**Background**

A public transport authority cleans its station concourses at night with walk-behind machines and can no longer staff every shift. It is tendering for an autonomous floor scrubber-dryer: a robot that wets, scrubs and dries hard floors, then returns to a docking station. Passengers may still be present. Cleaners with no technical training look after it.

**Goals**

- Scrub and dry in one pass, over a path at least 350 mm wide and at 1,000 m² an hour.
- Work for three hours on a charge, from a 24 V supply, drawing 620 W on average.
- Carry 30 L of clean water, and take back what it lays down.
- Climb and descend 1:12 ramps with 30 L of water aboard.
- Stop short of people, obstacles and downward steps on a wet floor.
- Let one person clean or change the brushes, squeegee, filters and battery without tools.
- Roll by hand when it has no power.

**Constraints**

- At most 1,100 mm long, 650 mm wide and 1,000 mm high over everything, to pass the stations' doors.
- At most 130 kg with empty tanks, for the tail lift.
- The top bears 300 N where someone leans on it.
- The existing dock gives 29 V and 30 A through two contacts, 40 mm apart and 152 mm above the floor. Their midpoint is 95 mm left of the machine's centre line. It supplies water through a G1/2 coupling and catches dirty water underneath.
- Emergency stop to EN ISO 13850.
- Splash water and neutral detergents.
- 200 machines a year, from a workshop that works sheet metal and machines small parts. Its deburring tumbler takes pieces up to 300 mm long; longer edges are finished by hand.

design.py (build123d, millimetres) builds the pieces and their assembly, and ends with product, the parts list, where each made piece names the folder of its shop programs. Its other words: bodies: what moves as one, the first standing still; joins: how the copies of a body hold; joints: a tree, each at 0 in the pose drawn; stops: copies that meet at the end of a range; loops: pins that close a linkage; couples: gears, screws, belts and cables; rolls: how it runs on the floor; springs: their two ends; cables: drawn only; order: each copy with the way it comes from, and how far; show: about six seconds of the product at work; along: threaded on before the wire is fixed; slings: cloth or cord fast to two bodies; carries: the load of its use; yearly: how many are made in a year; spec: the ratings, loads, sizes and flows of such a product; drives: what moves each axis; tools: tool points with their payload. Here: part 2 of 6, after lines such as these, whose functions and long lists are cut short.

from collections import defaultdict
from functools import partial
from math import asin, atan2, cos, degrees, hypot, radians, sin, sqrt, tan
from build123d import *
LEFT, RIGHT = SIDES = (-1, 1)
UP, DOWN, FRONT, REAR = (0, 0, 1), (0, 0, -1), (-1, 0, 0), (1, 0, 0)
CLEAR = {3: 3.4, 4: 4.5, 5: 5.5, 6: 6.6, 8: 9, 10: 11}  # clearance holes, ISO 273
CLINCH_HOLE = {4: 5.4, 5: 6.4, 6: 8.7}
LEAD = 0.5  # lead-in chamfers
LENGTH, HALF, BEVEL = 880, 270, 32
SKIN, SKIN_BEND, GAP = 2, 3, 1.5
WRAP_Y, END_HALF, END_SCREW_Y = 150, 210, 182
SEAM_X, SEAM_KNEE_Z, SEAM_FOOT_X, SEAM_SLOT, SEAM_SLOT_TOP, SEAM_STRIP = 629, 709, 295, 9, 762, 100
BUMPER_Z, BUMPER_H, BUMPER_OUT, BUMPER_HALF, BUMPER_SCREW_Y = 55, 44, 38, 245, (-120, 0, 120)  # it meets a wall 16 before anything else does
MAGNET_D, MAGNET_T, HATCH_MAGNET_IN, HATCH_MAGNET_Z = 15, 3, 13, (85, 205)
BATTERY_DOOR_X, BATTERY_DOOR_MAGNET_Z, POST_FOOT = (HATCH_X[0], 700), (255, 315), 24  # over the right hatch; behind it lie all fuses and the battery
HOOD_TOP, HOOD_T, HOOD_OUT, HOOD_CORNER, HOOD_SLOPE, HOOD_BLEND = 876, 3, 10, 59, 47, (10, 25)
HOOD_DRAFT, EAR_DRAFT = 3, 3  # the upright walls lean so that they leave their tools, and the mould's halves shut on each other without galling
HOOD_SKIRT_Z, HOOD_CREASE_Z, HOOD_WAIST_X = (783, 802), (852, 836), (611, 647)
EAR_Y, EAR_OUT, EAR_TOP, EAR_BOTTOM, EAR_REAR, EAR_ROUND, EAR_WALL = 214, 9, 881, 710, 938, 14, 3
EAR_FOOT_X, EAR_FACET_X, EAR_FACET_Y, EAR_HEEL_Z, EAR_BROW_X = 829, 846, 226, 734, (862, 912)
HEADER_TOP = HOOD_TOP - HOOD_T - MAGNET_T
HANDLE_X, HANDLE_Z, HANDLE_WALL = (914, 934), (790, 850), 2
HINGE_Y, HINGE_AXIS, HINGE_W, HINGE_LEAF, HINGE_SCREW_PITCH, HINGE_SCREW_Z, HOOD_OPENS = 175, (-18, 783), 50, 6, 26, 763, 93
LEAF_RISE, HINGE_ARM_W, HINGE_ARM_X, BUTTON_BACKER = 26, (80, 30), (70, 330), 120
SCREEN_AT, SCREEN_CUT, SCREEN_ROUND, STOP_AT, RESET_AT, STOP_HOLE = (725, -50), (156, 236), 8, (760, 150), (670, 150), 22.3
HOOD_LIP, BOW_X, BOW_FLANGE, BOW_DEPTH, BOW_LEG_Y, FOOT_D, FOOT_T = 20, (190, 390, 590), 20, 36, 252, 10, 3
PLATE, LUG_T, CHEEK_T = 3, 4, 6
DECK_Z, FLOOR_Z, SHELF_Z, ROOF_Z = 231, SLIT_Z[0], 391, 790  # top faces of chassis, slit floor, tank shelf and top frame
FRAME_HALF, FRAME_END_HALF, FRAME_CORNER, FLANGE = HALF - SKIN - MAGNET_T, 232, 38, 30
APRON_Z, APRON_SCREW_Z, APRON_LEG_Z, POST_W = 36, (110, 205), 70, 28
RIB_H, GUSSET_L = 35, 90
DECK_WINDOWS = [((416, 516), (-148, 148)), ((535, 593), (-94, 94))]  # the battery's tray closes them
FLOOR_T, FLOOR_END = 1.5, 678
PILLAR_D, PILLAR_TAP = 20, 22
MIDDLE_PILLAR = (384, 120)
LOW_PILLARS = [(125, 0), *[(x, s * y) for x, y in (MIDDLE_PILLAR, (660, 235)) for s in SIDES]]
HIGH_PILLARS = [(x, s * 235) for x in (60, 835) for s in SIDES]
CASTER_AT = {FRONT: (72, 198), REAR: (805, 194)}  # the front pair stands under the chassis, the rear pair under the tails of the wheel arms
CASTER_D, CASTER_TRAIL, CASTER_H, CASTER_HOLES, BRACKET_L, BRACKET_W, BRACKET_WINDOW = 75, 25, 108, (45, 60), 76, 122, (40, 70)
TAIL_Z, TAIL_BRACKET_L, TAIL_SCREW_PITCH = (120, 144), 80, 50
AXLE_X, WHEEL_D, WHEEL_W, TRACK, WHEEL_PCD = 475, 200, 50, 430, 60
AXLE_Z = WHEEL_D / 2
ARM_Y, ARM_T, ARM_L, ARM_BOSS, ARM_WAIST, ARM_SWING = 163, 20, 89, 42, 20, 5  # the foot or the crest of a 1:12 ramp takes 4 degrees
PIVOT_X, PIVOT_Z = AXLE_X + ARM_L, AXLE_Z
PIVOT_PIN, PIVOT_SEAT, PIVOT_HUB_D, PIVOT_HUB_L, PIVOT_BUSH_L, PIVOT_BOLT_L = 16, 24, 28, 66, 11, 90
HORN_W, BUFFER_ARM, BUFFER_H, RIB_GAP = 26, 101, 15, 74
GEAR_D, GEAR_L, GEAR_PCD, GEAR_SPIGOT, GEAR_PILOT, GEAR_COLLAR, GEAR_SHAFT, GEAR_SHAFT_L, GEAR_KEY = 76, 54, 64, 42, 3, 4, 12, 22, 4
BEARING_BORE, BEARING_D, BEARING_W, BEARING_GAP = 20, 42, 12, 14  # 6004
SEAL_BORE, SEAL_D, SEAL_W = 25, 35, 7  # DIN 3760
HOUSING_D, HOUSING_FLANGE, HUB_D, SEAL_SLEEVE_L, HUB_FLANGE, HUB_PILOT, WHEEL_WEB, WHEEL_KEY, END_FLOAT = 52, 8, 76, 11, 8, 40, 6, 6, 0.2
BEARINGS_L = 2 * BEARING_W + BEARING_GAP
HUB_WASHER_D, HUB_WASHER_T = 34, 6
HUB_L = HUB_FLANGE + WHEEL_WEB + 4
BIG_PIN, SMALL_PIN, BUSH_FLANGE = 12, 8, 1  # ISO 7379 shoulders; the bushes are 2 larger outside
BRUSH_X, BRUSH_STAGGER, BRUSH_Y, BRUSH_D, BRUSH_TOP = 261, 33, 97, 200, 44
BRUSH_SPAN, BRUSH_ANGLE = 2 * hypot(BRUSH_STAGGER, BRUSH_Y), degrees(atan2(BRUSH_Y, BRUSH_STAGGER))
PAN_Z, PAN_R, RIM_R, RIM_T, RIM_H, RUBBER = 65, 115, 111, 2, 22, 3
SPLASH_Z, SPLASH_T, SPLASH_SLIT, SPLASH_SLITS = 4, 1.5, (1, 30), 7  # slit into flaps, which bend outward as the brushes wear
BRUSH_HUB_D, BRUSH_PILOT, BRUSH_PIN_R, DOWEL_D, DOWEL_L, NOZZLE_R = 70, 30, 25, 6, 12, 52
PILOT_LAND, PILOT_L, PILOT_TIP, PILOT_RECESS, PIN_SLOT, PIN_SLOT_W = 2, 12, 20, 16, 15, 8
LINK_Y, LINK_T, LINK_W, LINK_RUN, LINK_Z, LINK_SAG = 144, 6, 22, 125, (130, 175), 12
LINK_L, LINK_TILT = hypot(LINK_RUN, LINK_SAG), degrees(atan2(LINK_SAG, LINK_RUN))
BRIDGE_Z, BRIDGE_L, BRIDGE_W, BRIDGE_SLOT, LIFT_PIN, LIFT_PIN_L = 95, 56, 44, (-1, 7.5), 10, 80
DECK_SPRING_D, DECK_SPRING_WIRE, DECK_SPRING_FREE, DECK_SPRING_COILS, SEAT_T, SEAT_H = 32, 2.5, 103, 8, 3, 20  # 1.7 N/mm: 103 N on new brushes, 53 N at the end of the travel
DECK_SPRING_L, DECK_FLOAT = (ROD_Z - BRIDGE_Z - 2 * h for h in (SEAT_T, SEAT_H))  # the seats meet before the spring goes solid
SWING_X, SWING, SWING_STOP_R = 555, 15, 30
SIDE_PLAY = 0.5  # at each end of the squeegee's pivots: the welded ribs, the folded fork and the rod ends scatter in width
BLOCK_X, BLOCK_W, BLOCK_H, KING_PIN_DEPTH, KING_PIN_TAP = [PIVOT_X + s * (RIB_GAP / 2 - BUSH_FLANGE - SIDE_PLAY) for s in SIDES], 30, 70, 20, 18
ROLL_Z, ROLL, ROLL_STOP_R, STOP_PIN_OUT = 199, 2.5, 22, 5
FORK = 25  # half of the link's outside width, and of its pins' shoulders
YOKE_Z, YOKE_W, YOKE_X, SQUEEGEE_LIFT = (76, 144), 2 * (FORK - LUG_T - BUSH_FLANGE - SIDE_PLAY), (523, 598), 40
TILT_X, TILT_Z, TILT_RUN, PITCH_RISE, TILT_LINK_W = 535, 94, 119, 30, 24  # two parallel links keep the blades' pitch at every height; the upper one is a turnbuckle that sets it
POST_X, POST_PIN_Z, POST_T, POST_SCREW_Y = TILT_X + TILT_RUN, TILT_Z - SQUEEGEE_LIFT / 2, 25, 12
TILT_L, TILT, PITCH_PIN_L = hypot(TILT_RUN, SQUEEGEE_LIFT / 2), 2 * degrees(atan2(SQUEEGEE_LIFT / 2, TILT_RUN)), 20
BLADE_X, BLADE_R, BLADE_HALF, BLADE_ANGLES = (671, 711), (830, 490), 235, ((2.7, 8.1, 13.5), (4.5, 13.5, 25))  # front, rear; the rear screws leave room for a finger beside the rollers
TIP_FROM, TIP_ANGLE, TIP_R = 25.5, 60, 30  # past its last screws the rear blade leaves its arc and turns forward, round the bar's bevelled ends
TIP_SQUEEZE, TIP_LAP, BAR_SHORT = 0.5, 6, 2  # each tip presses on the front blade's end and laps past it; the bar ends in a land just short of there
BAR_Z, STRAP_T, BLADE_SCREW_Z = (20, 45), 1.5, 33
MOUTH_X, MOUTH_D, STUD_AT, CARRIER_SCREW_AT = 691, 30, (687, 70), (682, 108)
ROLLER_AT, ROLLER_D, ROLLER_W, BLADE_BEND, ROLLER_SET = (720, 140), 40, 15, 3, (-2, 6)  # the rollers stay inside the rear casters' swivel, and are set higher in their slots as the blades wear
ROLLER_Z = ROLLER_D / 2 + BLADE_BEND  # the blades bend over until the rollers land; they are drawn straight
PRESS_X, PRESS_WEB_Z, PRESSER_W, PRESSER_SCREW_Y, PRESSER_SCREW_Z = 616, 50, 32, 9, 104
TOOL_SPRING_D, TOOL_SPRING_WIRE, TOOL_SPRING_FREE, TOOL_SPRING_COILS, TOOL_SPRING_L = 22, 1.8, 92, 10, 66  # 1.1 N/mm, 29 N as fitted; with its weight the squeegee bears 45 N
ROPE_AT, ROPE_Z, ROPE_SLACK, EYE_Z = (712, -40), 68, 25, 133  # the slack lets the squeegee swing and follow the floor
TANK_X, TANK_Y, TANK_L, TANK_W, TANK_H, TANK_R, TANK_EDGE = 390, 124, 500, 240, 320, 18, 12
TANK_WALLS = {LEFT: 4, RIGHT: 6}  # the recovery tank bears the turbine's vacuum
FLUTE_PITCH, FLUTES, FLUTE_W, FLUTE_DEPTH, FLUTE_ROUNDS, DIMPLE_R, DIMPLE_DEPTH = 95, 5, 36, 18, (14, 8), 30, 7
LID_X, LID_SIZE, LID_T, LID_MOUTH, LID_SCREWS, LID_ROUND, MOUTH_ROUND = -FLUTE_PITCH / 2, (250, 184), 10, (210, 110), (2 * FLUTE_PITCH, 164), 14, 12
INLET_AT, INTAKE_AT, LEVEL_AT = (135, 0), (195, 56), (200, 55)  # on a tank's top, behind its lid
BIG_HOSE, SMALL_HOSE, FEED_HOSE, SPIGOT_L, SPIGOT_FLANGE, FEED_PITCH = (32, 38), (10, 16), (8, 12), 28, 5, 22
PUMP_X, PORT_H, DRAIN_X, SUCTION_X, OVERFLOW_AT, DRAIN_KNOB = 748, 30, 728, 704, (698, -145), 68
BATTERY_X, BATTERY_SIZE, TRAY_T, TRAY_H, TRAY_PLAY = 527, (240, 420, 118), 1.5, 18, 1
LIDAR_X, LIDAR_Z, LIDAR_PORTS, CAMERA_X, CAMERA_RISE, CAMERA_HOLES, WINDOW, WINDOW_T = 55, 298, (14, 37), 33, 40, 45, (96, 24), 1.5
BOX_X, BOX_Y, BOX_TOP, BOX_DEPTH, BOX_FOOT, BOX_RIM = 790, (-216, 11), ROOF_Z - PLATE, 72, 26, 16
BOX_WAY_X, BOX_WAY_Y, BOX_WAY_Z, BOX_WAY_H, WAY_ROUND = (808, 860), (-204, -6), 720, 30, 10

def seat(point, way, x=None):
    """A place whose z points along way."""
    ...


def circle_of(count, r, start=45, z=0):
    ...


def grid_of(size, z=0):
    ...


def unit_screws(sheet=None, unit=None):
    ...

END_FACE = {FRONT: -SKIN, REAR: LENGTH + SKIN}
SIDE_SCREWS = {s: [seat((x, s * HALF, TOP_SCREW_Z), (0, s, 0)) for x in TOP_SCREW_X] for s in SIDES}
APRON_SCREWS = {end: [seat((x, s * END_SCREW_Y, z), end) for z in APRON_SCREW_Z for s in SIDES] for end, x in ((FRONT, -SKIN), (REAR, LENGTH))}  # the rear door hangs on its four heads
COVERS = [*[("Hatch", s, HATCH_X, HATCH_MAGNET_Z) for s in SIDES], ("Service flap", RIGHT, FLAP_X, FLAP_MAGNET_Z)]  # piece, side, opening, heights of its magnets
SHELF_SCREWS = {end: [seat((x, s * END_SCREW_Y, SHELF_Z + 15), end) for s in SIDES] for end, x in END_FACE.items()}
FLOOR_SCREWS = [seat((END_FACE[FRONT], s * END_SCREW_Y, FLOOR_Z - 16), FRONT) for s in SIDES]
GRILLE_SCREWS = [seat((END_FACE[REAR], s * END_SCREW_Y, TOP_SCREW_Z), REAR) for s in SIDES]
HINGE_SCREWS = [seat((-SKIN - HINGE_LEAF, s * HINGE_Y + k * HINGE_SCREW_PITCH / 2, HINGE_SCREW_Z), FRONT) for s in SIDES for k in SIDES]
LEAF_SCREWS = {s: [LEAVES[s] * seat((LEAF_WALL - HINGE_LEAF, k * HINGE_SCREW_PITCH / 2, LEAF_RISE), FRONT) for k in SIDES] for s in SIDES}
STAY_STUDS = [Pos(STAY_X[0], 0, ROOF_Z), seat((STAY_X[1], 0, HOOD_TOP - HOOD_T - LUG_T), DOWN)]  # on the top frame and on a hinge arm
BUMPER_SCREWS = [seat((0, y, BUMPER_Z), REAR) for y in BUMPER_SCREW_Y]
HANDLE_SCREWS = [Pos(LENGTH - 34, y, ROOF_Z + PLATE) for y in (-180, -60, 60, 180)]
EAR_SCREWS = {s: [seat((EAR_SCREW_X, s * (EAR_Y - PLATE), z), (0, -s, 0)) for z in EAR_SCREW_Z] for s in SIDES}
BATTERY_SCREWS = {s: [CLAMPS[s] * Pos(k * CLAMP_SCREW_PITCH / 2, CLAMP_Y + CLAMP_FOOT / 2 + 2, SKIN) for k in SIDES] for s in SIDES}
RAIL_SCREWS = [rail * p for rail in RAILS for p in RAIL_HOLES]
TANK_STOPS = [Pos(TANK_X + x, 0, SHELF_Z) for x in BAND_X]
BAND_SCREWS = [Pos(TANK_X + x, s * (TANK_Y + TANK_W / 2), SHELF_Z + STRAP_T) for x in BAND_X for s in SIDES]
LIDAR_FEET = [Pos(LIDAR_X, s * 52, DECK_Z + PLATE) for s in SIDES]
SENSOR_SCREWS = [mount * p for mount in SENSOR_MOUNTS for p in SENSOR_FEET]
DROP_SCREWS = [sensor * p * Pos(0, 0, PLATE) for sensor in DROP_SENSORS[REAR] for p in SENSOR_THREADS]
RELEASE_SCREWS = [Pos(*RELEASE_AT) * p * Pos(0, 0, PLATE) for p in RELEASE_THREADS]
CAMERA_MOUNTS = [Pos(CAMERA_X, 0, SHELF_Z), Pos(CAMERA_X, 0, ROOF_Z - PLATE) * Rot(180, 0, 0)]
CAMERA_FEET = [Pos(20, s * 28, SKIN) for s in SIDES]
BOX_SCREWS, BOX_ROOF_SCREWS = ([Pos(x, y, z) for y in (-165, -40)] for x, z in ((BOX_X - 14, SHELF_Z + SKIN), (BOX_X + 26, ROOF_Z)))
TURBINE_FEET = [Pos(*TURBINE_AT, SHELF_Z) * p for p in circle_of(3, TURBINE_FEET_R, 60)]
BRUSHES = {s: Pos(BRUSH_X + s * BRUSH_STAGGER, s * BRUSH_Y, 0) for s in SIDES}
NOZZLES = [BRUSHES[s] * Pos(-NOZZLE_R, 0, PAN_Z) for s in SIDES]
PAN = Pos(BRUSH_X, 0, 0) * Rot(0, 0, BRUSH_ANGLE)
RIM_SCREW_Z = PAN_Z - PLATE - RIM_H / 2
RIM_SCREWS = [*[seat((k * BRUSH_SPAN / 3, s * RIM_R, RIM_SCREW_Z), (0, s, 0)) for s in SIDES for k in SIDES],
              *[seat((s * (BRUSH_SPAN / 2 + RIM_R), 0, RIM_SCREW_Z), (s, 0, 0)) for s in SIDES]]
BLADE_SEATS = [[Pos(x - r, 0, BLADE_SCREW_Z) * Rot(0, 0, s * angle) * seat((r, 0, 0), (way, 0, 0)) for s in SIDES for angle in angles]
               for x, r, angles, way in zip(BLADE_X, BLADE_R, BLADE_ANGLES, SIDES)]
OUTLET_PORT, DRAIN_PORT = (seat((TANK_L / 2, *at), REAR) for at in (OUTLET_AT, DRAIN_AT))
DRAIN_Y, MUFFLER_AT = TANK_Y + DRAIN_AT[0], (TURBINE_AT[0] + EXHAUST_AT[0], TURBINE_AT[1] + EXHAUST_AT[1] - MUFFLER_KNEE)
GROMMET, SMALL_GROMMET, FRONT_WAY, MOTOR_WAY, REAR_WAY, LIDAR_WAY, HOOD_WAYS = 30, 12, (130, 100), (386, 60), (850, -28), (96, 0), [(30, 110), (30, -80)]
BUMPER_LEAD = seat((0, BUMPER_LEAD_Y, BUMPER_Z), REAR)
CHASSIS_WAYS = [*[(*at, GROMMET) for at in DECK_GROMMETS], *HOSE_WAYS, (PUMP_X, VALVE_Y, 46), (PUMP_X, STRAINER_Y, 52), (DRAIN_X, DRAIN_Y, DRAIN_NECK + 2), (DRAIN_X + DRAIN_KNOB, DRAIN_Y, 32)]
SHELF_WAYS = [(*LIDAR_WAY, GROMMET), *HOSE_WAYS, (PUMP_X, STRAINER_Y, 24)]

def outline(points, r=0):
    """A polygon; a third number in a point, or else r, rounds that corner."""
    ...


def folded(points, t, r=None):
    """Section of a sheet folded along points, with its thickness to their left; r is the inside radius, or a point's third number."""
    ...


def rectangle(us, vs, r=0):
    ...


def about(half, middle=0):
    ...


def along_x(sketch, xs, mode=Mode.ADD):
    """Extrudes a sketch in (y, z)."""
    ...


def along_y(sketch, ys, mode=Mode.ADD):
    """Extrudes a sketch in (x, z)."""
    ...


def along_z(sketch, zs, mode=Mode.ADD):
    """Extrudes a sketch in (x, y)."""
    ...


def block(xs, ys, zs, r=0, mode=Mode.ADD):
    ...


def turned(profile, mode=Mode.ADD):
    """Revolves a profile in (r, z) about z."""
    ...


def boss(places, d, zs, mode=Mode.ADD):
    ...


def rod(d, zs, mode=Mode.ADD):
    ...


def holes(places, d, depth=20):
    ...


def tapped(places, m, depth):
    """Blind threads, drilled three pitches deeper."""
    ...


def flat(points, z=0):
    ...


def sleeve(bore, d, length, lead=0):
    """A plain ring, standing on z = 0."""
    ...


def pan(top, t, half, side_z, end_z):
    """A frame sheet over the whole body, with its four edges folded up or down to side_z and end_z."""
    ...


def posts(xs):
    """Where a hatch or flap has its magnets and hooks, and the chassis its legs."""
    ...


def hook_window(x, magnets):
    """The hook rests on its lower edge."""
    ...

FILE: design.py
def make_handle_bracket():
    """Closes the rear under the hood; its lugs carry the handle, and close the dropped corners."""
    rear, neck, edge = END_FACE[REAR], (ROOF_Z + 3 * PLATE, HEADER_TOP - 3 * PLATE), END_FACE[REAR] + 2 * PLATE
    heel = EAR_HEEL_Z - (EAR_HEEL_Z - EAR_BOTTOM) * (EAR_REAR - edge) / (EAR_REAR - LENGTH + 10)
    lug = [(LENGTH - 10, neck[0]), (edge, neck[0], 2), (edge, heel + 2, 2), (EAR_REAR - 1.5, EAR_HEEL_Z + 1, 12), (EAR_REAR - 1.5, HANDLE_Z[1] - 8, 6), (HANDLE_X[1], HANDLE_Z[1] + 1, 3),
           (EAR_BROW_X[1] + 4, neck[1], 12), (LENGTH - 10, neck[1])]
    with BuildPart() as part:
        along_y(folded([(rear - 48, ROOF_Z), (rear, ROOF_Z), (rear, HEADER_TOP), (rear - 24, HEADER_TOP)], PLATE), about(EAR_Y - 3 * PLATE))
        with BuildPart():
            along_z(folded([(EAR_REAR, EAR_Y), (rear - PLATE, EAR_Y), (rear - PLATE, -EAR_Y), (EAR_REAR, -EAR_Y)], PLATE), (EAR_BOTTOM, EAR_TOP))
            along_y(outline(lug), about(HALF), Mode.INTERSECT)
        holes(HANDLE_SCREWS, CLEAR[6])
        holes(EAR_SCREWS[LEFT] + EAR_SCREWS[RIGHT], CLEAR[5])
    return part.part


def make_handle():
    w, h = HANDLE_X[1] - HANDLE_X[0], HANDLE_Z[1] - HANDLE_Z[0]
    with BuildPart() as part:
        with BuildSketch(Plane.XZ):
            RectangleRounded(w, h, 2 * HANDLE_WALL)
            RectangleRounded(w - 2 * HANDLE_WALL, h - 2 * HANDLE_WALL, HANDLE_WALL, mode=Mode.SUBTRACT)
        extrude(amount=EAR_Y - PLATE, both=True)
    return part.part


def in_skirt(z):
    """A point on the inside of the hood's front skirt, in (x, z)."""
    return HOOD_T / cos(radians(HOOD_DRAFT)) - HOOD_OUT + (z - HOOD_SKIRT_Z[0]) * tan(radians(HOOD_DRAFT)), z


def make_hinge_arm():
    # Bonded under the hood, it spreads a hinge's torque over the top
    top, (root, tip), (knee, end) = HOOD_TOP - HOOD_T, HINGE_ARM_W, HINGE_ARM_X
    half = [(-HOOD_OUT, root / 2), (knee, root / 2), (end, tip / 2, 8)]
    with BuildPart() as part:
        along_y(folded([(end, top), (HOOD_SLOPE - HOOD_OUT + 5, top), in_skirt(HOOD_CREASE_Z[0] - 4), in_skirt(ROOF_Z + 4)], LUG_T), about(root / 2))
        along_z(outline([*[(x, -y, *r) for x, y, *r in half], *half[::-1]]), (ROOF_Z, HOOD_TOP), Mode.INTERSECT)
        holes([Pos(0, -HINGE_Y) * p for p in LEAF_SCREWS[RIGHT]], CLINCH_HOLE[5])
        holes(STAY_STUDS[1:], 5)
    return part.part


def make_hood_bow():
    # Bonded across the hood between the hinge arms, it stands on the top frame when the hood is shut
    top, foot, (inner, outer) = HOOD_TOP - HOOD_T, ROOF_Z + FOOT_T, about(BOW_FLANGE / 2, BOW_LEG_Y)
    flange, shoulder = HINGE_Y - HINGE_ARM_W[0] / 2 - 2, top - LUG_T - 2
    half = [(flange, top + 1), (flange, shoulder), (inner - 18, shoulder, 10), (outer, HOOD_CREASE_Z[0] - 6, 10), (outer, foot - 1), (inner, foot - 1), (inner, top - BOW_DEPTH, 25)]
    with BuildPart() as part:
        along_y(folded([(BOW_FLANGE, top), (0, top), (0, foot), (BOW_FLANGE, foot)], SKIN), about(outer))
        along_x(outline([*[(-y, *rest) for y, *rest in half], *half[::-1]]), (0, BOW_FLANGE), Mode.INTERSECT)
    return part.part


def make_button_backer():
    # Spreads a blow on the stop button
    with BuildPart() as part:
        block(about(BUTTON_BACKER / 2), about(BUTTON_BACKER / 2), (-SKIN, 0), 15)
        Hole(STOP_HOLE / 2)
    return part.part


# Frame

def ways(table, z):
    for x, y, d in table:
        holes([Pos(x, y, z)], d, 5)


def make_chassis():
    with BuildPart() as part:
        edge, opening = DECK_Z - FLANGE, about(END_SCREW_Y - 18)
        pan(DECK_Z, PLATE, FRAME_HALF, edge, APRON_Z)
        for piece, s, xs, magnets in COVERS:  # a leg at each end of a hatch, for its magnets and its hook
            for x in posts(xs):
                side = about(PLATE / 2, s * (FRAME_HALF - PLATE / 2))
                half = [(POST_W / 2 + 8, edge + 1), (POST_W / 2 + 8, edge), (POST_W / 2, edge, 7), (POST_W / 2, magnets[0] - HATCH_MAGNET_IN, 5)]
                along_y(outline([*[(x - u, *rest) for u, *rest in half], *[(x + u, *rest) for u, *rest in half[::-1]]]), side)
                along_y(hook_window(x, magnets), side, Mode.SUBTRACT)
        along_x(rectangle(opening, (APRON_SCREW_Z[0] - 5, edge), 15), about(10), Mode.SUBTRACT)
        along_x(rectangle(opening, (0, edge), 15) + rectangle(about(HALF), (0, APRON_LEG_Z)), about(10, LENGTH), Mode.SUBTRACT)  # open behind the rear door
        corner, tab = (LENGTH - FRAME_CORNER, FRAME_END_HALF), FRAME_HALF - 3 * PLATE - FRAME_END_HALF
        for s in SIDES:  # the rear drop sensors hang under these corners
            along_z(outline([(corner[0] + u, s * (corner[1] + v)) for u, v in ((0, 0), (tab + 4, 0), (tab + 4, 3), (3, tab), (0, tab))][::s]), (DECK_Z - PLATE, DECK_Z))
        for xs, ys in DECK_WINDOWS:
            block(xs, ys, about(5, DECK_Z), 15, Mode.SUBTRACT)
        ways([*CHASSIS_WAYS, *[(*tuple(p.position)[:2], GEAR_D + 20) for p in BRUSHES.values()], (BRUSH_X, 0, 36), (*ROPE_AT, 36)], DECK_Z)
        holes(flat(LOW_PILLARS, DECK_Z), CLEAR[8])
        holes(APRON_SCREWS[FRONT] + APRON_SCREWS[REAR] + unit_screws("chassis") + LIDAR_FEET + RAIL_SCREWS + SENSOR_SCREWS, CLINCH_HOLE[4], 10)
        holes(BATTERY_SCREWS[LEFT] + BATTERY_SCREWS[RIGHT], CLINCH_HOLE[5])
        holes(DROP_SCREWS + RELEASE_SCREWS, CLEAR[4])
        holes([*BUMPER_SCREWS, BUMPER_LEAD], SMALL_GROMMET)
    return part.part


def rib_outline(middle=()):
    """Shallow over the tyres; middle is the right half of what hangs down between them."""
    edge, tyre = FRAME_HALF - 2 * PLATE, TRACK / 2 - WHEEL_W / 2
    half = [*middle, (tyre - 8, -RIB_H, 5), (tyre + 8, -RIB_H / 2, 10), (edge, -RIB_H / 2), (edge, 0)]
    return outline([*[(-y, *rest) for y, *rest in half[::-1]], *half])


def make_rib():
    with BuildPart() as part:
        along_z(rib_outline(), about(PLATE / 2))
    return part.part


def make_axle_rib():
    """Two of them carry the wheel arms' lugs, and between them the pin that the squeegee rolls on; the notch is its stop."""
    pin, notch = ROLL_Z - DECK_Z + PLATE, DOWEL_D / 2 + ROLL_STOP_R * sin(radians(ROLL))
    low = pin - ROLL_STOP_R - 8
    with BuildPart() as part:
        along_z(rib_outline([(14, low, 5), (34, -RIB_H, 10)]), about(PLATE / 2))
        block(about(notch), (low - 5, pin + 6 - ROLL_STOP_R), about(PLATE), 2, Mode.SUBTRACT)
        holes([Pos(0, pin)], BIG_PIN + 0.2)
    return part.part


def make_door_post():
    """Stands on the deck, and takes the battery door's magnets and hook."""
    with BuildPart() as part:
        along_x(folded([(-POST_FOOT, DECK_Z), (0, DECK_Z), (0, BATTERY_DOOR_MAGNET_Z[1] + HATCH_MAGNET_IN)], PLATE), about(POST_W / 2))
        along_y(hook_window(0, BATTERY_DOOR_MAGNET_Z), (-PLATE, 0), Mode.SUBTRACT)
    return part.part


def make_gusset():
    """Backs the front apron behind the bumper."""
    low = BUMPER_Z + SMALL_GROMMET - DECK_Z + PLATE
    with BuildPart() as part:
        along_z(outline([(0, low), (15, low, 8), (GUSSET_L, 0), (8, 0), (0, -8)]), about(LUG_T / 2))
    return part.part


def make_arm_lug():
    """Stands between the two axle ribs, which take the wheel's tilting moment."""
    top, half = DECK_Z - PLATE - PIVOT_Z, RIB_GAP / 2
    with BuildPart() as part:
        along_z(outline([(-half, top), (-half, top - RIB_H), (-13, -15, 13), (13, -15, 13), (half, top - RIB_H), (half, top)]), about(LUG_T / 2))
        along_z(outline([(18 - half, top - 18), (18 - half, top - RIB_H), (0, 20), (half - 18, top - RIB_H), (half - 18, top - 18)], 6), about(LUG_T), Mode.SUBTRACT)
        Hole(PIVOT_SLEEVE[0] / 2)
    return part.part


def link_plate(points):
    """Carries two links, the lower one at the origin."""
    with BuildPart() as part:
        along_z(outline(points), about(CHEEK_T / 2))
        holes([Pos(0, z - LINK_Z[0]) for z in LINK_Z], 6)  # M6
    return part.part


def make_link_lug():
    top = DECK_Z - PLATE - LINK_Z[0]
    return link_plate([(-12, top), (-12, -12, 10), (12, -12, 10), (46, top)])


def make_caster_bracket():
    half, top = BRACKET_W / 2, DECK_Z - PLATE - CASTER_H
    with BuildPart() as part:
        along_x(folded([(-half, top), (-half, 0), (half, 0), (half, top)], PLATE), about(BRACKET_L / 2))
        along_y(rectangle(about(BRACKET_WINDOW[0] / 2), about(BRACKET_WINDOW[1] / 2, top / 2), 15), about(BRACKET_W), Mode.SUBTRACT)
        holes(grid_of(CASTER_HOLES), CLINCH_HOLE[6])
    return part.part


TAIL_WALL, TAIL_SCREW_Z = ARM_Y - ARM_T / 2 - LUG_T - CASTER_AT[REAR][1], sum(TAIL_Z) / 2
TAIL_SCREWS = [seat((s * TAIL_SCREW_PITCH / 2, TAIL_WALL, TAIL_SCREW_Z - CASTER_H), (0, -1, 0)) for s in SIDES]


def make_tail_bracket():
    """Screwed to the inside of a wheel arm's tail, it reaches out under it for the rear caster, whose plate lies lengthwise."""
    half, reach = TAIL_BRACKET_L / 2, CASTER_HOLES[0] / 2 + 11
    with BuildPart() as part:
        along_x(folded([(TAIL_WALL, TAIL_Z[1] - CASTER_H), (TAIL_WALL, 0), (reach, 0)], LUG_T), about(half))
        along_z(outline([(-half, TAIL_WALL), (half, TAIL_WALL), (half, reach, 10), (-half, reach, 10)]), (0, TAIL_Z[1] - CASTER_H), Mode.INTERSECT)
        holes(grid_of(CASTER_HOLES[::-1]), CLINCH_HOLE[6])
        holes(TAIL_SCREWS, CLEAR[8], 5)
    return part.part


def pillar(length):
    with BuildPart() as part:
        rod(PILLAR_D, (0, length))
        tapped([Pos(0, 0, length), Rot(180, 0, 0)], 8, PILLAR_TAP)
    return part.part


def make_low_pillar():
    return pillar(FLOOR_Z - FLOOR_T - DECK_Z)


def make_high_pillar():
    return pillar(ROOF_Z - PLATE - SHELF_Z)


def make_slit_spacer():
    return sleeve(CLEAR[8], PILLAR_D, SHELF_Z - PLATE - FLOOR_Z, LEAD)


def make_slit_floor():
    """Covers the lower bay, so that the slit is dark and dry. The right flange stops short: the battery slides out there."""
    half, low, gate = HALF - SKIN, FLOOR_Z - FLANGE + 4, BATTERY_X - BATTERY_SIZE[0] / 2 - 18
    with BuildPart() as part:
        along_x(folded([(half, low), (half, FLOOR_Z), (-half, FLOOR_Z), (-half, low)], FLOOR_T), (FRAME_CORNER, FLOOR_END))
        block((gate, FLOOR_END), (half - 3 * FLOOR_T, half), (low, FLOOR_Z), mode=Mode.SUBTRACT)
        block((gate + 2 * FLOOR_T, FLOOR_END), (half - 3 * FLOOR_T, half), (FLOOR_Z - FLOOR_T, FLOOR_Z))
        along_y(folded([(FRAME_CORNER, FLOOR_Z), (SKIN, FLOOR_Z), (SKIN, low)], FLOOR_T), about(FRAME_END_HALF))
        holes(flat(LOW_PILLARS, FLOOR_Z), CLEAR[8])
        ways([(LIDAR_X, 0, 56), (*LIDAR_WAY, SMALL_GROMMET)], FLOOR_Z)
        holes(FLOOR_SCREWS, CLINCH_HOLE[4], 10)
    return part.part

def make_tank_shelf():
    with BuildPart() as part:
        pan(SHELF_Z, PLATE, HALF - 2 * SKIN, SHELF_Z + FLANGE - PLATE, SHELF_Z + FLANGE - PLATE)
        ways(SHELF_WAYS, SHELF_Z)
        block((TANK_X + TANK_L / 2, DRAIN_X + 23), about(23, DRAIN_Y), about(5, SHELF_Z), 15, Mode.SUBTRACT)  # the drain hose lies in it
        block(BOX_WAY_X, BOX_WAY_Y, about(5, SHELF_Z), WAY_ROUND, Mode.SUBTRACT)
        holes(flat(LOW_PILLARS + HIGH_PILLARS, SHELF_Z), CLEAR[8])
        holes(SHELF_SCREWS[FRONT] + SHELF_SCREWS[REAR] + unit_screws("shelf") + BOX_SCREWS + [CAMERA_MOUNTS[0] * p for p in CAMERA_FEET], CLINCH_HOLE[4], 10)
        holes(BAND_SCREWS + TURBINE_FEET + TANK_STOPS, CLINCH_HOLE[5])
    return part.part


def make_top_frame():
    with BuildPart() as part:
        pan(ROOF_Z, PLATE, HALF - SKIN, SEAM_SLOT_TOP + 1, HINGE_SCREW_Z - 13)
        block((85, BOX_X), about(HALF - 30), about(5, ROOF_Z), 25, Mode.SUBTRACT)
        along_x(rectangle(about(WINDOW[0] / 2 + 10), (700, SEAM_SLOT_TOP + 5), 5), (0, 10), Mode.SUBTRACT)
        holes(flat(HIGH_PILLARS, ROOF_Z), CLEAR[8])
        holes(flat(HOOD_WAYS, ROOF_Z), GROMMET, 5)
        holes(SIDE_SCREWS[LEFT] + SIDE_SCREWS[RIGHT] + GRILLE_SCREWS + [CAMERA_MOUNTS[1] * p for p in CAMERA_FEET], CLINCH_HOLE[4], 10)
        holes(HINGE_SCREWS, CLINCH_HOLE[5], 16)
        holes(HANDLE_SCREWS, CLINCH_HOLE[6])
        holes([Pos(0, s * HINGE_Y) * STAY_STUDS[0] for s in SIDES], 5)
        holes(BOX_ROOF_SCREWS, CLEAR[4])
    return part.part


# Drive wheels. Pieces on the axle have z outward, from the gearbox's face.

BEARINGS_Z = ARM_T - GEAR_PILOT
SLEEVE_Z = BEARINGS_Z + BEARINGS_L
HUB_Z = SLEEVE_Z + SEAL_SLEEVE_L
WEB_Z = HUB_Z + HUB_FLANGE
SHAFT_Z = (GEAR_COLLAR + 1, HUB_Z + HUB_L - 1)
KEY_Z, KEY_L, KEYSEAT = HUB_Z + 8.5, 14, 3.5  # DIN 6885
GEAR_KEYWAY, HUB_KEYWAY = 7.8, 12.8
ARM_BUFFERS = [seat((ARM_L + s * HORN_W / 2, BUFFER_ARM, 0), (s, 0, 0)) for s in SIDES]
HORN_X, HORN_TOP = about(HORN_W / 2, ARM_L), BUFFER_ARM + HORN_W / 2
TAIL_X, TAIL = CASTER_AT[REAR][0] - AXLE_X, [z - AXLE_Z for z in TAIL_Z]
ARM_END, TAIL_THREADS = TAIL_X + TAIL_BRACKET_L / 2 - 3, [Pos(TAIL_X + s * TAIL_SCREW_PITCH / 2, TAIL_SCREW_Z - AXLE_Z, ARM_T / 2) for s in SIDES]
ARM_OUTLINE = [(-ARM_BOSS, ARM_BOSS, 41), (-ARM_BOSS, -ARM_BOSS, 41), (24, -ARM_BOSS, 41), (50, -ARM_WAIST, 30), (ARM_L + 15, -ARM_WAIST, 19), (ARM_L + 39, TAIL[0], 30), (ARM_END, TAIL[0], 5),
               (ARM_END, TAIL[1], 5), (TAIL_X - 100, TAIL[1], 100), (HORN_X[1], TAIL[1] + 8, 12), (HORN_X[1], HORN_TOP, 2), (HORN_X[0], HORN_TOP, 2), (HORN_X[0], ARM_BOSS, 12)]
SPACER_BORE = 36


def make_wheel_arm():
    """The same on both sides: a rocker with the drive wheel ahead of its pivot, the rear caster on its tail, and a horn whose two buffers meet the ribs."""
    with BuildPart() as part:
        along_z(outline(ARM_OUTLINE), about(ARM_T / 2))
        Hole(BEARING_D / 2)  # centres the gearbox on one side and the inner bearing on the other
        holes(circle_of(4, GEAR_PCD / 2), CLEAR[6])
        holes([Pos(ARM_L, 0)], PIVOT_SEAT)
        holes(ARM_BUFFERS[:1], 6, HORN_W)  # M6
        holes(TAIL_THREADS, 8, ARM_T)  # M8
    return part.part


PIVOT_HUB_SIDE = [(PIVOT_SEAT / 2 - LEAD, 0), (PIVOT_SEAT / 2 + 0.02, 1), (PIVOT_SEAT / 2 + 0.02, ARM_T), (PIVOT_HUB_D / 2, ARM_T), (PIVOT_HUB_D / 2, PIVOT_HUB_L)]
PIVOT_SLEEVE = (10.5, PIVOT_PIN - 0.03, PIVOT_HUB_L + 2 * BUSH_FLANGE)  # bore, outside, length


def make_pivot_hub():
    """Pressed into the arm, it reaches inward; its two bushes, 55 apart, take the wheels' tilting moment."""
    with BuildPart() as part:
        turned([(PIVOT_PIN / 2 + 1, 0), *PIVOT_HUB_SIDE, (PIVOT_PIN / 2 + 1, PIVOT_HUB_L)])
    return part.part


def make_pivot_sleeve():
    """The bolt draws both lugs tight onto it, so its length alone sets the arm's end play."""
    return sleeve(*PIVOT_SLEEVE, LEAD)


HOUSING_END = SLEEVE_Z + SEAL_W + 2.5
HOUSING_OUTSIDE = [(HOUSING_D / 2 - LEAD, HOUSING_END), (HOUSING_D / 2, HOUSING_END - LEAD), (HOUSING_D / 2, ARM_T + HOUSING_FLANGE), (GEAR_D / 2 - LEAD, ARM_T + HOUSING_FLANGE),
                   (GEAR_D / 2, ARM_T + HOUSING_FLANGE - LEAD), (GEAR_D / 2, ARM_T)]
HOUSING_INSIDE = [(BEARING_D / 2 + LEAD, ARM_T), (BEARING_D / 2, ARM_T + LEAD), (BEARING_D / 2, SLEEVE_Z + END_FLOAT), (SEAL_D / 2, SLEEVE_Z + END_FLOAT), (SEAL_D / 2, HOUSING_END)]


def make_bearing_housing():
    with BuildPart() as part:
        turned(HOUSING_OUTSIDE + HOUSING_INSIDE)
        holes(circle_of(4, GEAR_PCD / 2, z=ARM_T), CLEAR[6], HOUSING_FLANGE)
    return part.part


SHAFT_SEAT, SHAFT_END, SHAFT_SHOULDER, SHAFT_SOCKET, SHAFT_TAP = BEARING_BORE + 0.01, BEARING_BORE - 0.02, 25, 28, 22  # k6 under the bearings and the seal's sleeve, g6 under the hub
SHAFT_OUTSIDE = [(SHAFT_END / 2 - LEAD, SHAFT_Z[1]), (SHAFT_END / 2, SHAFT_Z[1] - LEAD), (SHAFT_END / 2, HUB_Z), (SHAFT_SEAT / 2, HUB_Z - 1), (SHAFT_SEAT / 2, BEARINGS_Z),
                 (SHAFT_SHOULDER / 2, BEARINGS_Z), (SHAFT_SHOULDER / 2, SHAFT_Z[0])]


def make_wheel_shaft():
    with BuildPart() as part:
        turned([(0, SHAFT_Z[1]), *SHAFT_OUTSIDE, (0, SHAFT_Z[0])])
        rod(GEAR_SHAFT, (SHAFT_Z[0], SHAFT_Z[0] + SHAFT_SOCKET), Mode.SUBTRACT)
        block((0, GEAR_KEYWAY), about(GEAR_KEY / 2), (SHAFT_Z[0], SHAFT_Z[0] + GEAR_SHAFT_L), mode=Mode.SUBTRACT)
        tapped([Pos(0, 0, SHAFT_Z[1])], 8, SHAFT_TAP)
        with BuildSketch() as keyseat:
            with Locations((0, KEY_Z)):
                SlotOverall(KEY_L, WHEEL_KEY, rotation=90)
        along_x(keyseat.sketch, (BEARING_BORE / 2 - KEYSEAT, BEARING_BORE), Mode.SUBTRACT)
    return part.part


def make_inner_spacer():
    return sleeve(BEARING_BORE + 0.2, SHAFT_SHOULDER, BEARING_GAP, 0.3)


def make_outer_spacer():
    return sleeve(SPACER_BORE, BEARING_D - 0.2, BEARING_GAP, 0.3)


SEAL_SLEEVE = (BEARING_BORE - 0.02, SEAL_BORE, SEAL_SLEEVE_L)  # bore, outside, length


def make_seal_sleeve():
    """The seal's unbroken land: it is tight on the shaft, and the keyway begins beyond it."""
    return sleeve(*SEAL_SLEEVE, LEAD)


HUB_BACK = [(HUB_D / 2 - LEAD, HUB_Z), (HUB_D / 2, HUB_Z + LEAD), (HUB_D / 2, WEB_Z)]
HUB_PILOT_SIDE = [(HUB_PILOT / 2 - LEAD, HUB_Z + HUB_L), (HUB_PILOT / 2, HUB_Z + HUB_L - LEAD), (HUB_PILOT / 2, WEB_Z), (HUB_D / 2, WEB_Z)]


def make_wheel_hub():
    with BuildPart() as part:
        turned([(BEARING_BORE / 2, HUB_Z), *HUB_BACK, *HUB_PILOT_SIDE[-2::-1], (BEARING_BORE / 2, HUB_Z + HUB_L)])
        block((0, HUB_KEYWAY), about(WHEEL_KEY / 2), (HUB_Z, HUB_Z + HUB_L), mode=Mode.SUBTRACT)
        holes(circle_of(4, WHEEL_PCD / 2, z=WEB_Z), 6, HUB_FLANGE)  # M6
    return part.part


def make_hub_washer():
    return sleeve(CLEAR[8], HUB_WASHER_D, HUB_WASHER_T)


# Brush deck

def stadium(r):
    with BuildSketch() as sketch:
        SlotCenterToCenter(BRUSH_SPAN, 2 * r)
    return sketch.sketch


def make_deck_pan():
    with BuildPart() as part:
        along_z(PAN * stadium(PAN_R), (PAN_Z - PLATE, PAN_Z))
        for brush in BRUSHES.values():
            holes([brush * Pos(0, 0, PAN_Z)], GEAR_SPIGOT + 0.2)
            holes([brush * p for p in circle_of(4, GEAR_PCD / 2, z=PAN_Z)], CLEAR[6])
        holes(NOZZLES, 8.2)
        holes([Pos(BRUSH_X + sum(BRIDGE_SLOT) / 2, 0, PAN_Z)], 30)  # lets the lift pin and its key through
    return part.part


def hoop(r, t, zs):
    with BuildPart() as part:
        along_z(stadium(r + t), zs)
        along_z(stadium(r), zs, Mode.SUBTRACT)
        block(about(0.25), (0, PAN_R + 5), zs, mode=Mode.SUBTRACT)
        holes(RIM_SCREWS, CLEAR[4], 6)
    return part.part


def make_deck_rim():
    return hoop(RIM_R - RIM_T, RIM_T, (PAN_Z - PLATE - RIM_H, PAN_Z - PLATE))


def make_splash_skirt():
    width, height = SPLASH_SLIT
    slits = [Rot(0, 0, 90 - s * 90) * Pos(BRUSH_SPAN / 2, 0) * Rot(0, 0, 180 * ((k + 0.5) / SPLASH_SLITS - 0.5)) * Pos(RIM_R, 0) for s in SIDES for k in range(SPLASH_SLITS)]
    slits += [Pos(k * BRUSH_SPAN / 8, s * RIM_R) * Rot(0, 0, 90) for s in SIDES for k in (-3, -1, 1, 3)]
    with BuildPart() as part:
        add(hoop(RIM_R, SPLASH_T, (SPLASH_Z, PAN_Z - PLATE - 3)))
        with Locations(*[p * Pos(0, 0, SPLASH_Z) for p in slits]):
            Box(4 * SPLASH_T, width, 2 * height, mode=Mode.SUBTRACT)
    return part.part


def make_skirt_strap():
    return hoop(RIM_R + SPLASH_T, STRAP_T, about(7, RIM_SCREW_Z))


def make_deck_cheek():
    foot, top = PAN_Z - LINK_Z[0] + LINK_SAG, LINK_Z[1] - LINK_Z[0] + 12
    return link_plate([(-28, foot), (28, foot), (11, top, 10), (-11, top, 10)])


def make_deck_bridge():
    half, top = BRIDGE_L / 2, BRIDGE_Z - PAN_Z
    with BuildPart() as part:
        along_y(folded([(half, 0), (half, top), (-half, top), (-half, 0)], PLATE), about(BRIDGE_W / 2))
        with BuildSketch(Plane.XY.offset(top)):
            with Locations((sum(BRIDGE_SLOT) / 2, 0)):
                SlotCenterToCenter(BRIDGE_SLOT[1] - BRIDGE_SLOT[0], LIFT_PIN + 0.6)  # the links carry the deck on an arc
        extrude(amount=-PLATE, mode=Mode.SUBTRACT)
    return part.part


def make_deck_link():
    with BuildPart() as part:
        with BuildSketch():
            with Locations((LINK_L / 2, 0)):
                SlotCenterToCenter(LINK_L, LINK_W)
        extrude(amount=LINK_T / 2, both=True)
        holes([Pos(), Pos(LINK_L, 0)], SMALL_PIN + 2)
    return part.part


def make_deck_spring():
    return sleeve(DECK_SPRING_D - 2 * DECK_SPRING_WIRE, DECK_SPRING_D, DECK_SPRING_L)


SEAT_BORE, SEAT_SPIGOT = LIFT_PIN + 0.5, DECK_SPRING_D - 2 * DECK_SPRING_WIRE - 1
SEAT_OUTSIDE = [(SEAT_SPIGOT / 2 - 1, SEAT_H), (SEAT_SPIGOT / 2, SEAT_H - 1), (SEAT_SPIGOT / 2, SEAT_T), (DECK_SPRING_D / 2, SEAT_T), (DECK_SPRING_D / 2, 0)]


def make_spring_seat():
    """One at each end centres the deck's spring on the lift pin."""
    with BuildPart() as part:
        turned([(SEAT_BORE / 2, SEAT_H), *SEAT_OUTSIDE, (SEAT_BORE / 2, 0)])
    return part.part


def spigot_profile(tail, flange, pilot, pilot_l):
    """A hose tail with a barb on a flange, whose back lies at z = 0: the tail's side, and the pilot's."""
    top, r = SPIGOT_FLANGE + SPIGOT_L, tail / 2
    return ([(r - 0.6, top), (r + 0.4, top - 4), (r + 0.4, top - 5), (r, top - 7), (r, SPIGOT_FLANGE), (flange / 2, SPIGOT_FLANGE), (flange / 2, 0)],
            [(pilot / 2 - LEAD, -pilot_l), (pilot / 2, LEAD - pilot_l), (pilot / 2, 0), (flange / 2, 0)])


SPIGOTS = {"Nozzle": (4, spigot_profile(FEED_HOSE[0], 16, 8, 8)), "Small spigot": (6, spigot_profile(SMALL_HOSE[0], 26, 14, TANK_WALLS[LEFT])),
           "Squeegee spout": (25, spigot_profile(BIG_HOSE[0] + 1, 36, MOUTH_D + 0.08, 12))}  # bore, profile


def spigot(name):
    bore, (tail, pilot) = SPIGOTS[name]
    with BuildPart() as part:
        turned([(bore / 2, tail[0][1]), *tail, *pilot[-2::-1], (bore / 2, pilot[0][1])])
    return part.part


def make_nozzle():
    return spigot("Nozzle")


BRUSH_HUB_Z, BRUSH_WASHER_Z = (GEAR_COLLAR, PAN_Z - BRUSH_TOP - HUB_FLANGE, PAN_Z - BRUSH_TOP, PAN_Z - BRUSH_TOP + PILOT_L), GEAR_COLLAR + GEAR_SHAFT_L + 0.5
BRUSH_HUB_BOSS = [(BRUSH_PILOT / 2 - LEAD, BRUSH_HUB_Z[0]), (BRUSH_PILOT / 2, BRUSH_HUB_Z[0] + LEAD), (BRUSH_PILOT / 2, BRUSH_HUB_Z[1]), (BRUSH_HUB_D / 2, BRUSH_HUB_Z[1]), (BRUSH_HUB_D / 2, BRUSH_HUB_Z[2])]
BRUSH_HUB_PILOT = [(PILOT_TIP / 2, BRUSH_HUB_Z[3]), (BRUSH_PILOT / 2, BRUSH_HUB_Z[2] + PILOT_LAND), (BRUSH_PILOT / 2, BRUSH_HUB_Z[2]), (BRUSH_HUB_D / 2, BRUSH_HUB_Z[2])]
BRUSH_PINS, BRUSH_MAGNETS = (circle_of(3, BRUSH_PIN_R, start, BRUSH_HUB_Z[2]) for start in (0, 60))


def make_brush_hub():
    """Its cone centres the disc before the short pins reach their slots, and lets a disc that is pulled by its rim tip off."""
    with BuildPart() as part:
        turned([(GEAR_SHAFT / 2, BRUSH_HUB_Z[0]), *BRUSH_HUB_BOSS, *BRUSH_HUB_PILOT[-2::-1], (GEAR_SHAFT / 2, BRUSH_HUB_Z[3])])
        block((0, GEAR_KEYWAY), about(GEAR_KEY / 2), (BRUSH_HUB_Z[0], BRUSH_HUB_Z[3]), mode=Mode.SUBTRACT)
        rod(PILOT_RECESS, (BRUSH_WASHER_Z, BRUSH_HUB_Z[3]), Mode.SUBTRACT)
        holes(BRUSH_PINS, DOWEL_D, HUB_FLANGE)
        holes(BRUSH_MAGNETS, MAGNET_D + 0.2, MAGNET_T)
    return part.part


# Squeegee

YOKE_PLAN = ([x - SWING_X for x in YOKE_X], about(YOKE_W / 2), 2)
YOKE_H, YOKE_HINGE, YOKE_PIN_DEPTH = YOKE_Z[1] - YOKE_Z[0], (TILT_X - SWING_X, TILT_Z - YOKE_Z[0]), DOWEL_L - STOP_PIN_OUT
YOKE_PLACE, YOKE_TAP, PITCH_TAP = Pos(SWING_X, 0, YOKE_Z[0]), 11, 13
YOKE_THREADS = [seat((YOKE_X[1] - SWING_X, s * PRESSER_SCREW_Y, PRESSER_SCREW_Z - YOKE_Z[0]), REAR) for s in SIDES]
YOKE_PITCH_PIN = seat((YOKE_HINGE[0], -YOKE_W / 2, YOKE_HINGE[1] + PITCH_RISE), (0, -1, 0))


def make_squeegee_yoke():
    with BuildPart() as part:
        along_z(rectangle(*YOKE_PLAN), (0, YOKE_H))
        holes([Pos(), seat((YOKE_HINGE[0], 0, YOKE_HINGE[1]), (0, 1, 0))], BIG_PIN + 2, YOKE_H)
        holes([Pos(SWING_STOP_R, 0, YOKE_H)], DOWEL_D, YOKE_PIN_DEPTH)
        tapped(YOKE_THREADS, 5, YOKE_TAP)
        tapped([YOKE_PITCH_PIN], 6, PITCH_TAP)
    return part.part


BLOCK_Z = YOKE_Z[1] + BUSH_FLANGE
BLOCK_PLACE, BLOCK_ENDS = Pos(SWING_X, 0, BLOCK_Z), [x - SWING_X for x in BLOCK_X]
BLOCK_PLAN, ROLL_PIN, ROLL_STOP = (BLOCK_ENDS, about(BLOCK_W / 2), 2), *(seat((BLOCK_ENDS[1], 0, z - BLOCK_Z), REAR) for z in (ROLL_Z, ROLL_Z - ROLL_STOP_R))


def arc_slot(r, half_angle, width):
    with BuildSketch() as slot:
        SlotArc(Edge.make_circle(r, start_angle=-half_angle, end_angle=half_angle), width)
    return slot.sketch


def make_swing_block():
    """Rocks on a lengthwise pin, so that the blades follow the floor from side to side. The yoke's king pin stands deep in it, and the slot ends its swing."""
    with BuildPart() as part:
        along_z(rectangle(*BLOCK_PLAN), (0, BLOCK_H))
        rod(BIG_PIN, (0, KING_PIN_DEPTH), Mode.SUBTRACT)
        tapped([Pos(0, 0, KING_PIN_DEPTH) * Rot(180, 0, 0)], 10, KING_PIN_TAP)
        along_z(arc_slot(SWING_STOP_R, SWING, DOWEL_D + 0.4), (0, STOP_PIN_OUT), Mode.SUBTRACT)
        holes([ROLL_PIN], BIG_PIN + 2, BLOCK_X[1] - BLOCK_X[0])
        holes([ROLL_STOP], DOWEL_D, YOKE_PIN_DEPTH)
    return part.part


ARM_Z = BAR_Z[1] + PLATE
PRESS_Z = (PRESS_WEB_Z + LUG_T, PRESS_WEB_Z + LUG_T + TOOL_SPRING_L)
POST_PLACE, POST_HINGE, POST_TAP = Pos(POST_X, 0, ARM_Z + LUG_T), POST_PIN_Z - ARM_Z - LUG_T, 10
POST_H, POST_PITCH_PIN = POST_HINGE + PITCH_RISE + 12, seat((0, -YOKE_W / 2, POST_HINGE + PITCH_RISE), (0, -1, 0))
POST_THREADS = [seat((0, s * POST_SCREW_Y, 0), DOWN) for s in SIDES]


def make_presser():
    """Stands out from the yoke over the spring that presses the squeegee down."""
    top = PRESS_Z[1] + PLATE
    with BuildPart() as part:
        along_y(folded([(PRESS_X + 13, top), (YOKE_X[1], top), (YOKE_X[1], PRESSER_SCREW_Z - 9)], PLATE), about(PRESSER_W / 2))
        holes([YOKE_PLACE * p for p in YOKE_THREADS], CLEAR[5], 5)
        holes([Pos(PRESS_X, 0, top)], CLEAR[10], 5)
    return part.part


def make_tool_spring():
    return sleeve(TOOL_SPRING_D - 2 * TOOL_SPRING_WIRE, TOOL_SPRING_D, TOOL_SPRING_L)


def make_squeegee_link():
    """A fork at both ends, from the yoke to the post. The spring stands on the web between its sides."""
    middle, top = ((TILT_X + POST_X) / 2, (TILT_Z + POST_PIN_Z) / 2), TILT_Z + TILT_LINK_W
    with BuildSketch() as side:
        with Locations(middle):
            SlotCenterToCenter(TILT_L, TILT_LINK_W, rotation=-TILT / 2)
        add(rectangle(about(TILT_LINK_W / 2, PRESS_X), (PRESS_WEB_Z, POST_PIN_Z + 5)))
    with BuildPart() as part:
        along_x(folded([(-FORK, top), (-FORK, PRESS_WEB_Z), (FORK, PRESS_WEB_Z), (FORK, top)], LUG_T), about(TILT_L, middle[0]))
        along_y(side.sketch, about(FORK), Mode.INTERSECT)
        holes([seat((x, 0, z), (0, 1, 0)) for x, z in ((TILT_X, TILT_Z), (POST_X, POST_PIN_Z))], BIG_PIN + 0.2, FORK)
        holes([Pos(PRESS_X, 0, PRESS_WEB_Z)], CLEAR[10], LUG_T)
    return part.part


def make_squeegee_post():
    """Stands on the arm, and takes the rear ends of both links."""
    with BuildPart() as part:
        block(about(POST_T / 2), about(YOKE_W / 2), (0, POST_H))
        holes([seat((0, 0, POST_HINGE), (0, 1, 0))], BIG_PIN + 2, YOKE_W)
        tapped([POST_PITCH_PIN], 6, PITCH_TAP)
        tapped(POST_THREADS, 5, POST_TAP)
    return part.part


def make_pitch_link():
    """Lies along x with its eyes along z. A turn of the barrel tips the blades by 5 degrees, and two nuts lock it."""
    with BuildPart() as part:
        boss([seat((TILT_L / 2, 0, 0), REAR)], 8, about(TILT_L / 2 - 8))
        with BuildSketch() as flats:
            RegularPolygon(NUT_FLATS[8] / 2, 6, major_radius=False)
        for xs in (about(25), (-29.5, -25.5), (25.5, 29.5)):
            along_x(flats.sketch, [TILT_L / 2 + x for x in xs])
        ends = [Pos(), Pos(TILT_L, 0)]
        boss(ends, 24, about(4.5))
        boss(ends, 12, about(PITCH_PIN_L / 2 - SIDE_PLAY))
        holes(ends, SMALL_PIN + 0.02)
    return part.part


def make_squeegee_arm():
    front, rear, wide = POST_X - POST_T / 2, ROPE_AT[0] - 10, STUD_AT[1] + 20
    with BuildPart() as part:
        half = [(front, FORK, 4), (BLADE_X[0] - 2, wide, 10), (rear, wide, 4)]
        along_z(outline([*[(x, -y, *r) for x, y, *r in half], *half[::-1]]), (ARM_Z, ARM_Z + LUG_T))
        along_y(folded([(rear, ARM_Z), (ROPE_AT[0] + LUG_T / 2, ARM_Z), (ROPE_AT[0] + LUG_T / 2, ROPE_Z + 9)], LUG_T), about(14, ROPE_AT[1]))
        with BuildSketch() as slots:  # open to the rear: the squeegee breaks away if it strikes something
            for x, y, width in ((MOUTH_X, 0, BIG_HOSE[1] + 2), *[(STUD_AT[0], s * STUD_AT[1], CLEAR[8]) for s in SIDES]):
                SlotCenterPoint((x + 20, y), (x, y), width)
        along_z(slots.sketch, (ARM_Z, ARM_Z + LUG_T), Mode.SUBTRACT)
        holes([POST_PLACE * p for p in POST_THREADS], CLEAR[5], LUG_T)
        holes([seat((*ROPE_AT, ROPE_Z), REAR)], 6, LUG_T)
    return part.part


def front_point(y):
    """The point of the bar's front face at y."""
    return Vector(BLADE_X[0] - BLADE_R[0] + sqrt(BLADE_R[0] ** 2 - y * y), y)


def tip_point(side, out, lap):
    """The point that lies out away from the bar's bevel, and lap past the front blade's end."""
    return front_point(side * BLADE_HALF) + Vector(out - TIP_SQUEEZE, side * lap).rotate(Axis.Z, side * TIP_ANGLE)


def rear_line(out, lap):
    """The line out away from the bar's rear face: an arc, and at each end a short flat, a bend and a straight tip."""
    centre, r = Vector(BLADE_X[1] - BLADE_R[1], 0), BLADE_R[1] + out
    CenterArc(centre, r, -TIP_FROM, 2 * TIP_FROM)
    for s in SIDES:
        start, end = centre + Vector(r, 0).rotate(Axis.Z, s * TIP_FROM), tip_point(s, out, lap)
        run = (end - start).rotate(Axis.Z, -s * TIP_ANGLE).X / sin(radians(TIP_ANGLE - TIP_FROM))
        FilletPolyline(start, start + Vector(0, s * run).rotate(Axis.Z, s * TIP_FROM), end, radius=TIP_R + out)


def crescent():
    """The bar's plan."""
    ends = [tip_point(s, 0, -BAR_SHORT) for s in SIDES]
    with BuildSketch() as sketch:
        with BuildLine():
            rear_line(0, -BAR_SHORT)
            ThreePointArc(front_point(ends[0].Y), front_point(0), front_point(ends[1].Y))
            for end in ends:
                Line(front_point(end.Y), end)
        make_face()
    return sketch.sketch


STUDS = [Pos(STUD_AT[0], s * STUD_AT[1], BAR_Z[1]) for s in SIDES]
CARRIER_SCREWS = [Pos(CARRIER_SCREW_AT[0], s * CARRIER_SCREW_AT[1], BAR_Z[1]) for s in SIDES]
STUD_TAP, CARRIER_TAP, BLADE_TAP, MOUTH_DEPTH = 18, 11, 9, 12


def make_squeegee_bar():
    """The two blades close on its curved faces and meet at its ends; the room under it is the suction channel."""
    with BuildPart() as part:
        along_z(crescent(), BAR_Z)
        with Locations((MOUTH_X, 0, BAR_Z[1])):
            CounterBoreHole(SPIGOTS["Squeegee spout"][0] / 2, MOUTH_D / 2, MOUTH_DEPTH)
        tapped(STUDS, 8, STUD_TAP)
        tapped(CARRIER_SCREWS, 5, CARRIER_TAP)
        tapped(BLADE_SEATS[0] + BLADE_SEATS[1], 4, BLADE_TAP)
    return part.part


def front_strip(start, t, zs):
    """A strip on the front face of the bar, start away from it."""
    x, r = BLADE_X[0], BLADE_R[0]
    angle = degrees(asin(BLADE_HALF / r))
    with BuildSketch(Plane.XZ) as section:
        with Locations((r - start - t / 2, (zs[0] + zs[1]) / 2)):
            Rectangle(t, zs[1] - zs[0])
    revolve(Pos(x - r, 0, 0) * Rot(0, 0, -angle) * section.sketch, Axis((x - r, 0, 0), UP), 2 * angle)
    holes(BLADE_SEATS[0], CLEAR[4], 8)


def rear_strip(start, t, zs, lap):
    """A strip on the rear face of the bar and round its ends, start away from it."""
    with BuildSketch() as plan:
        with BuildLine():
            rear_line(start, lap)
            rear_line(start + t, lap)
            for s in SIDES:
                Line(tip_point(s, start, lap), tip_point(s, start + t, lap))
        make_face()
    along_z(plan.sketch, zs)
    holes(BLADE_SEATS[1], CLEAR[4], 8)


def make_front_blade():
    with BuildPart() as part:
        front_strip(0, RUBBER, (0, BAR_Z[1]))
        with Locations(*[Pos(BLADE_X[0] - BLADE_R[0], 0, 0) * Rot(0, 0, 4 * k) * Pos(BLADE_R[0], 0, 0) for k in range(-3, 4)]):
            Box(12, 5, 12, mode=Mode.SUBTRACT)  # notches let the water in
    return part.part


def make_rear_blade():
    """Its tips shut both ends of the channel, so that air comes in only through the front blade's notches."""
    with BuildPart() as part:
        rear_strip(0, RUBBER, (0, BAR_Z[1]), TIP_LAP)
    return part.part


def make_front_strap():
    with BuildPart() as part:
        front_strip(RUBBER, STRAP_T, (BAR_Z[0] + 1, BAR_Z[1] - 1))
    return part.part


def make_rear_strap():
    """It reaches to the front blade's ends, and holds the rear blade's tips against them."""
    with BuildPart() as part:
        rear_strip(RUBBER, STRAP_T, (BAR_Z[0] + 1, BAR_Z[1] - 1), 0)
    return part.part

def make_roller_carrier():
    (x, y), low = ROLLER_AT, ROLLER_Z + ROLLER_SET[0] - 8
    with BuildPart() as part:
        along_x(folded([(y, low), (y, ARM_Z), (-y, ARM_Z), (-y, low)], PLATE), about(14, x))
        half = [(x - 14, y - 12), (BLADE_X[0] - 3, CARRIER_SCREW_AT[1] + 10, 8)]
        along_z(outline([*half, *[(u, -v, *r) for u, v, *r in half[::-1]]]), (BAR_Z[1], ARM_Z))
        holes([Pos(MOUTH_X, 0, ARM_Z)], 37)
        holes(STUDS, CLEAR[8])
        holes(CARRIER_SCREWS, CLEAR[5])
        with BuildSketch() as slot:
            SlotCenterPoint((x, ROLLER_Z + sum(ROLLER_SET) / 2), (x, ROLLER_Z + ROLLER_SET[1]), 6.2)
        along_y(slot.sketch, about(y), Mode.SUBTRACT)
    return part.part


def make_roller():
    return sleeve(SMALL_PIN + 0.1, ROLLER_D, ROLLER_W, 1)


def make_squeegee_spout():
    return spigot("Squeegee spout")


# Tanks. Both have one shape, and differ in their walls and their ports.

def tank_plan(inset):
    """Upright flutes stiffen both long sides, and take the bands."""
    flank, (crest, root) = FLUTE_DEPTH * tan(radians(30)), FLUTE_ROUNDS
    side = [(-TANK_L / 2, TANK_W / 2, TANK_R)]
    for k in range(FLUTES):
        floor = about(FLUTE_W / 2, (k - (FLUTES - 1) / 2) * FLUTE_PITCH)
        side += [(floor[0] - flank, TANK_W / 2, crest), *[(x, TANK_W / 2 - FLUTE_DEPTH, root) for x in floor], (floor[1] + flank, TANK_W / 2, crest)]
    side.append((TANK_L / 2, TANK_W / 2, TANK_R))
    with BuildSketch() as plan:
        add(outline([*[(x, -y, r) for x, y, r in side], *side[::-1]]))
        if inset:
            offset(amount=-inset, mode=Mode.REPLACE)
    return plan.sketch


def tank_body(side, inset=0):
    with BuildPart() as part:
        along_z(tank_plan(inset), (inset, TANK_H - inset))
        ends = part.faces().sort_by(Axis.Z)
        fillet([*ends[0].edges(), *ends[-1].edges()], TANK_EDGE - inset)
        with Locations((MIDDLE_PILLAR[0] - TANK_X, 0, DIMPLE_DEPTH - DIMPLE_R)):
            Sphere(DIMPLE_R + inset, mode=Mode.SUBTRACT)  # clears the head of a pillar's screw
        if side == RIGHT and not inset:  # the drain's spout is moulded on, as low as the floor
            boss([DRAIN_PORT], BIG_HOSE[0], (-TANK_EDGE, SPIGOT_FLANGE))
            tail(DRAIN_PORT * Pos(0, 0, SPIGOT_FLANGE), BIG_HOSE)
    return part.part


LID_INSERTS = [Pos(LID_X, 0, TANK_H) * p for p in grid_of(LID_SCREWS)]
TOP_PORTS = {LEFT: [INLET_AT], RIGHT: [INLET_AT, INTAKE_AT]}  # the clean tank's is its vent and overflow
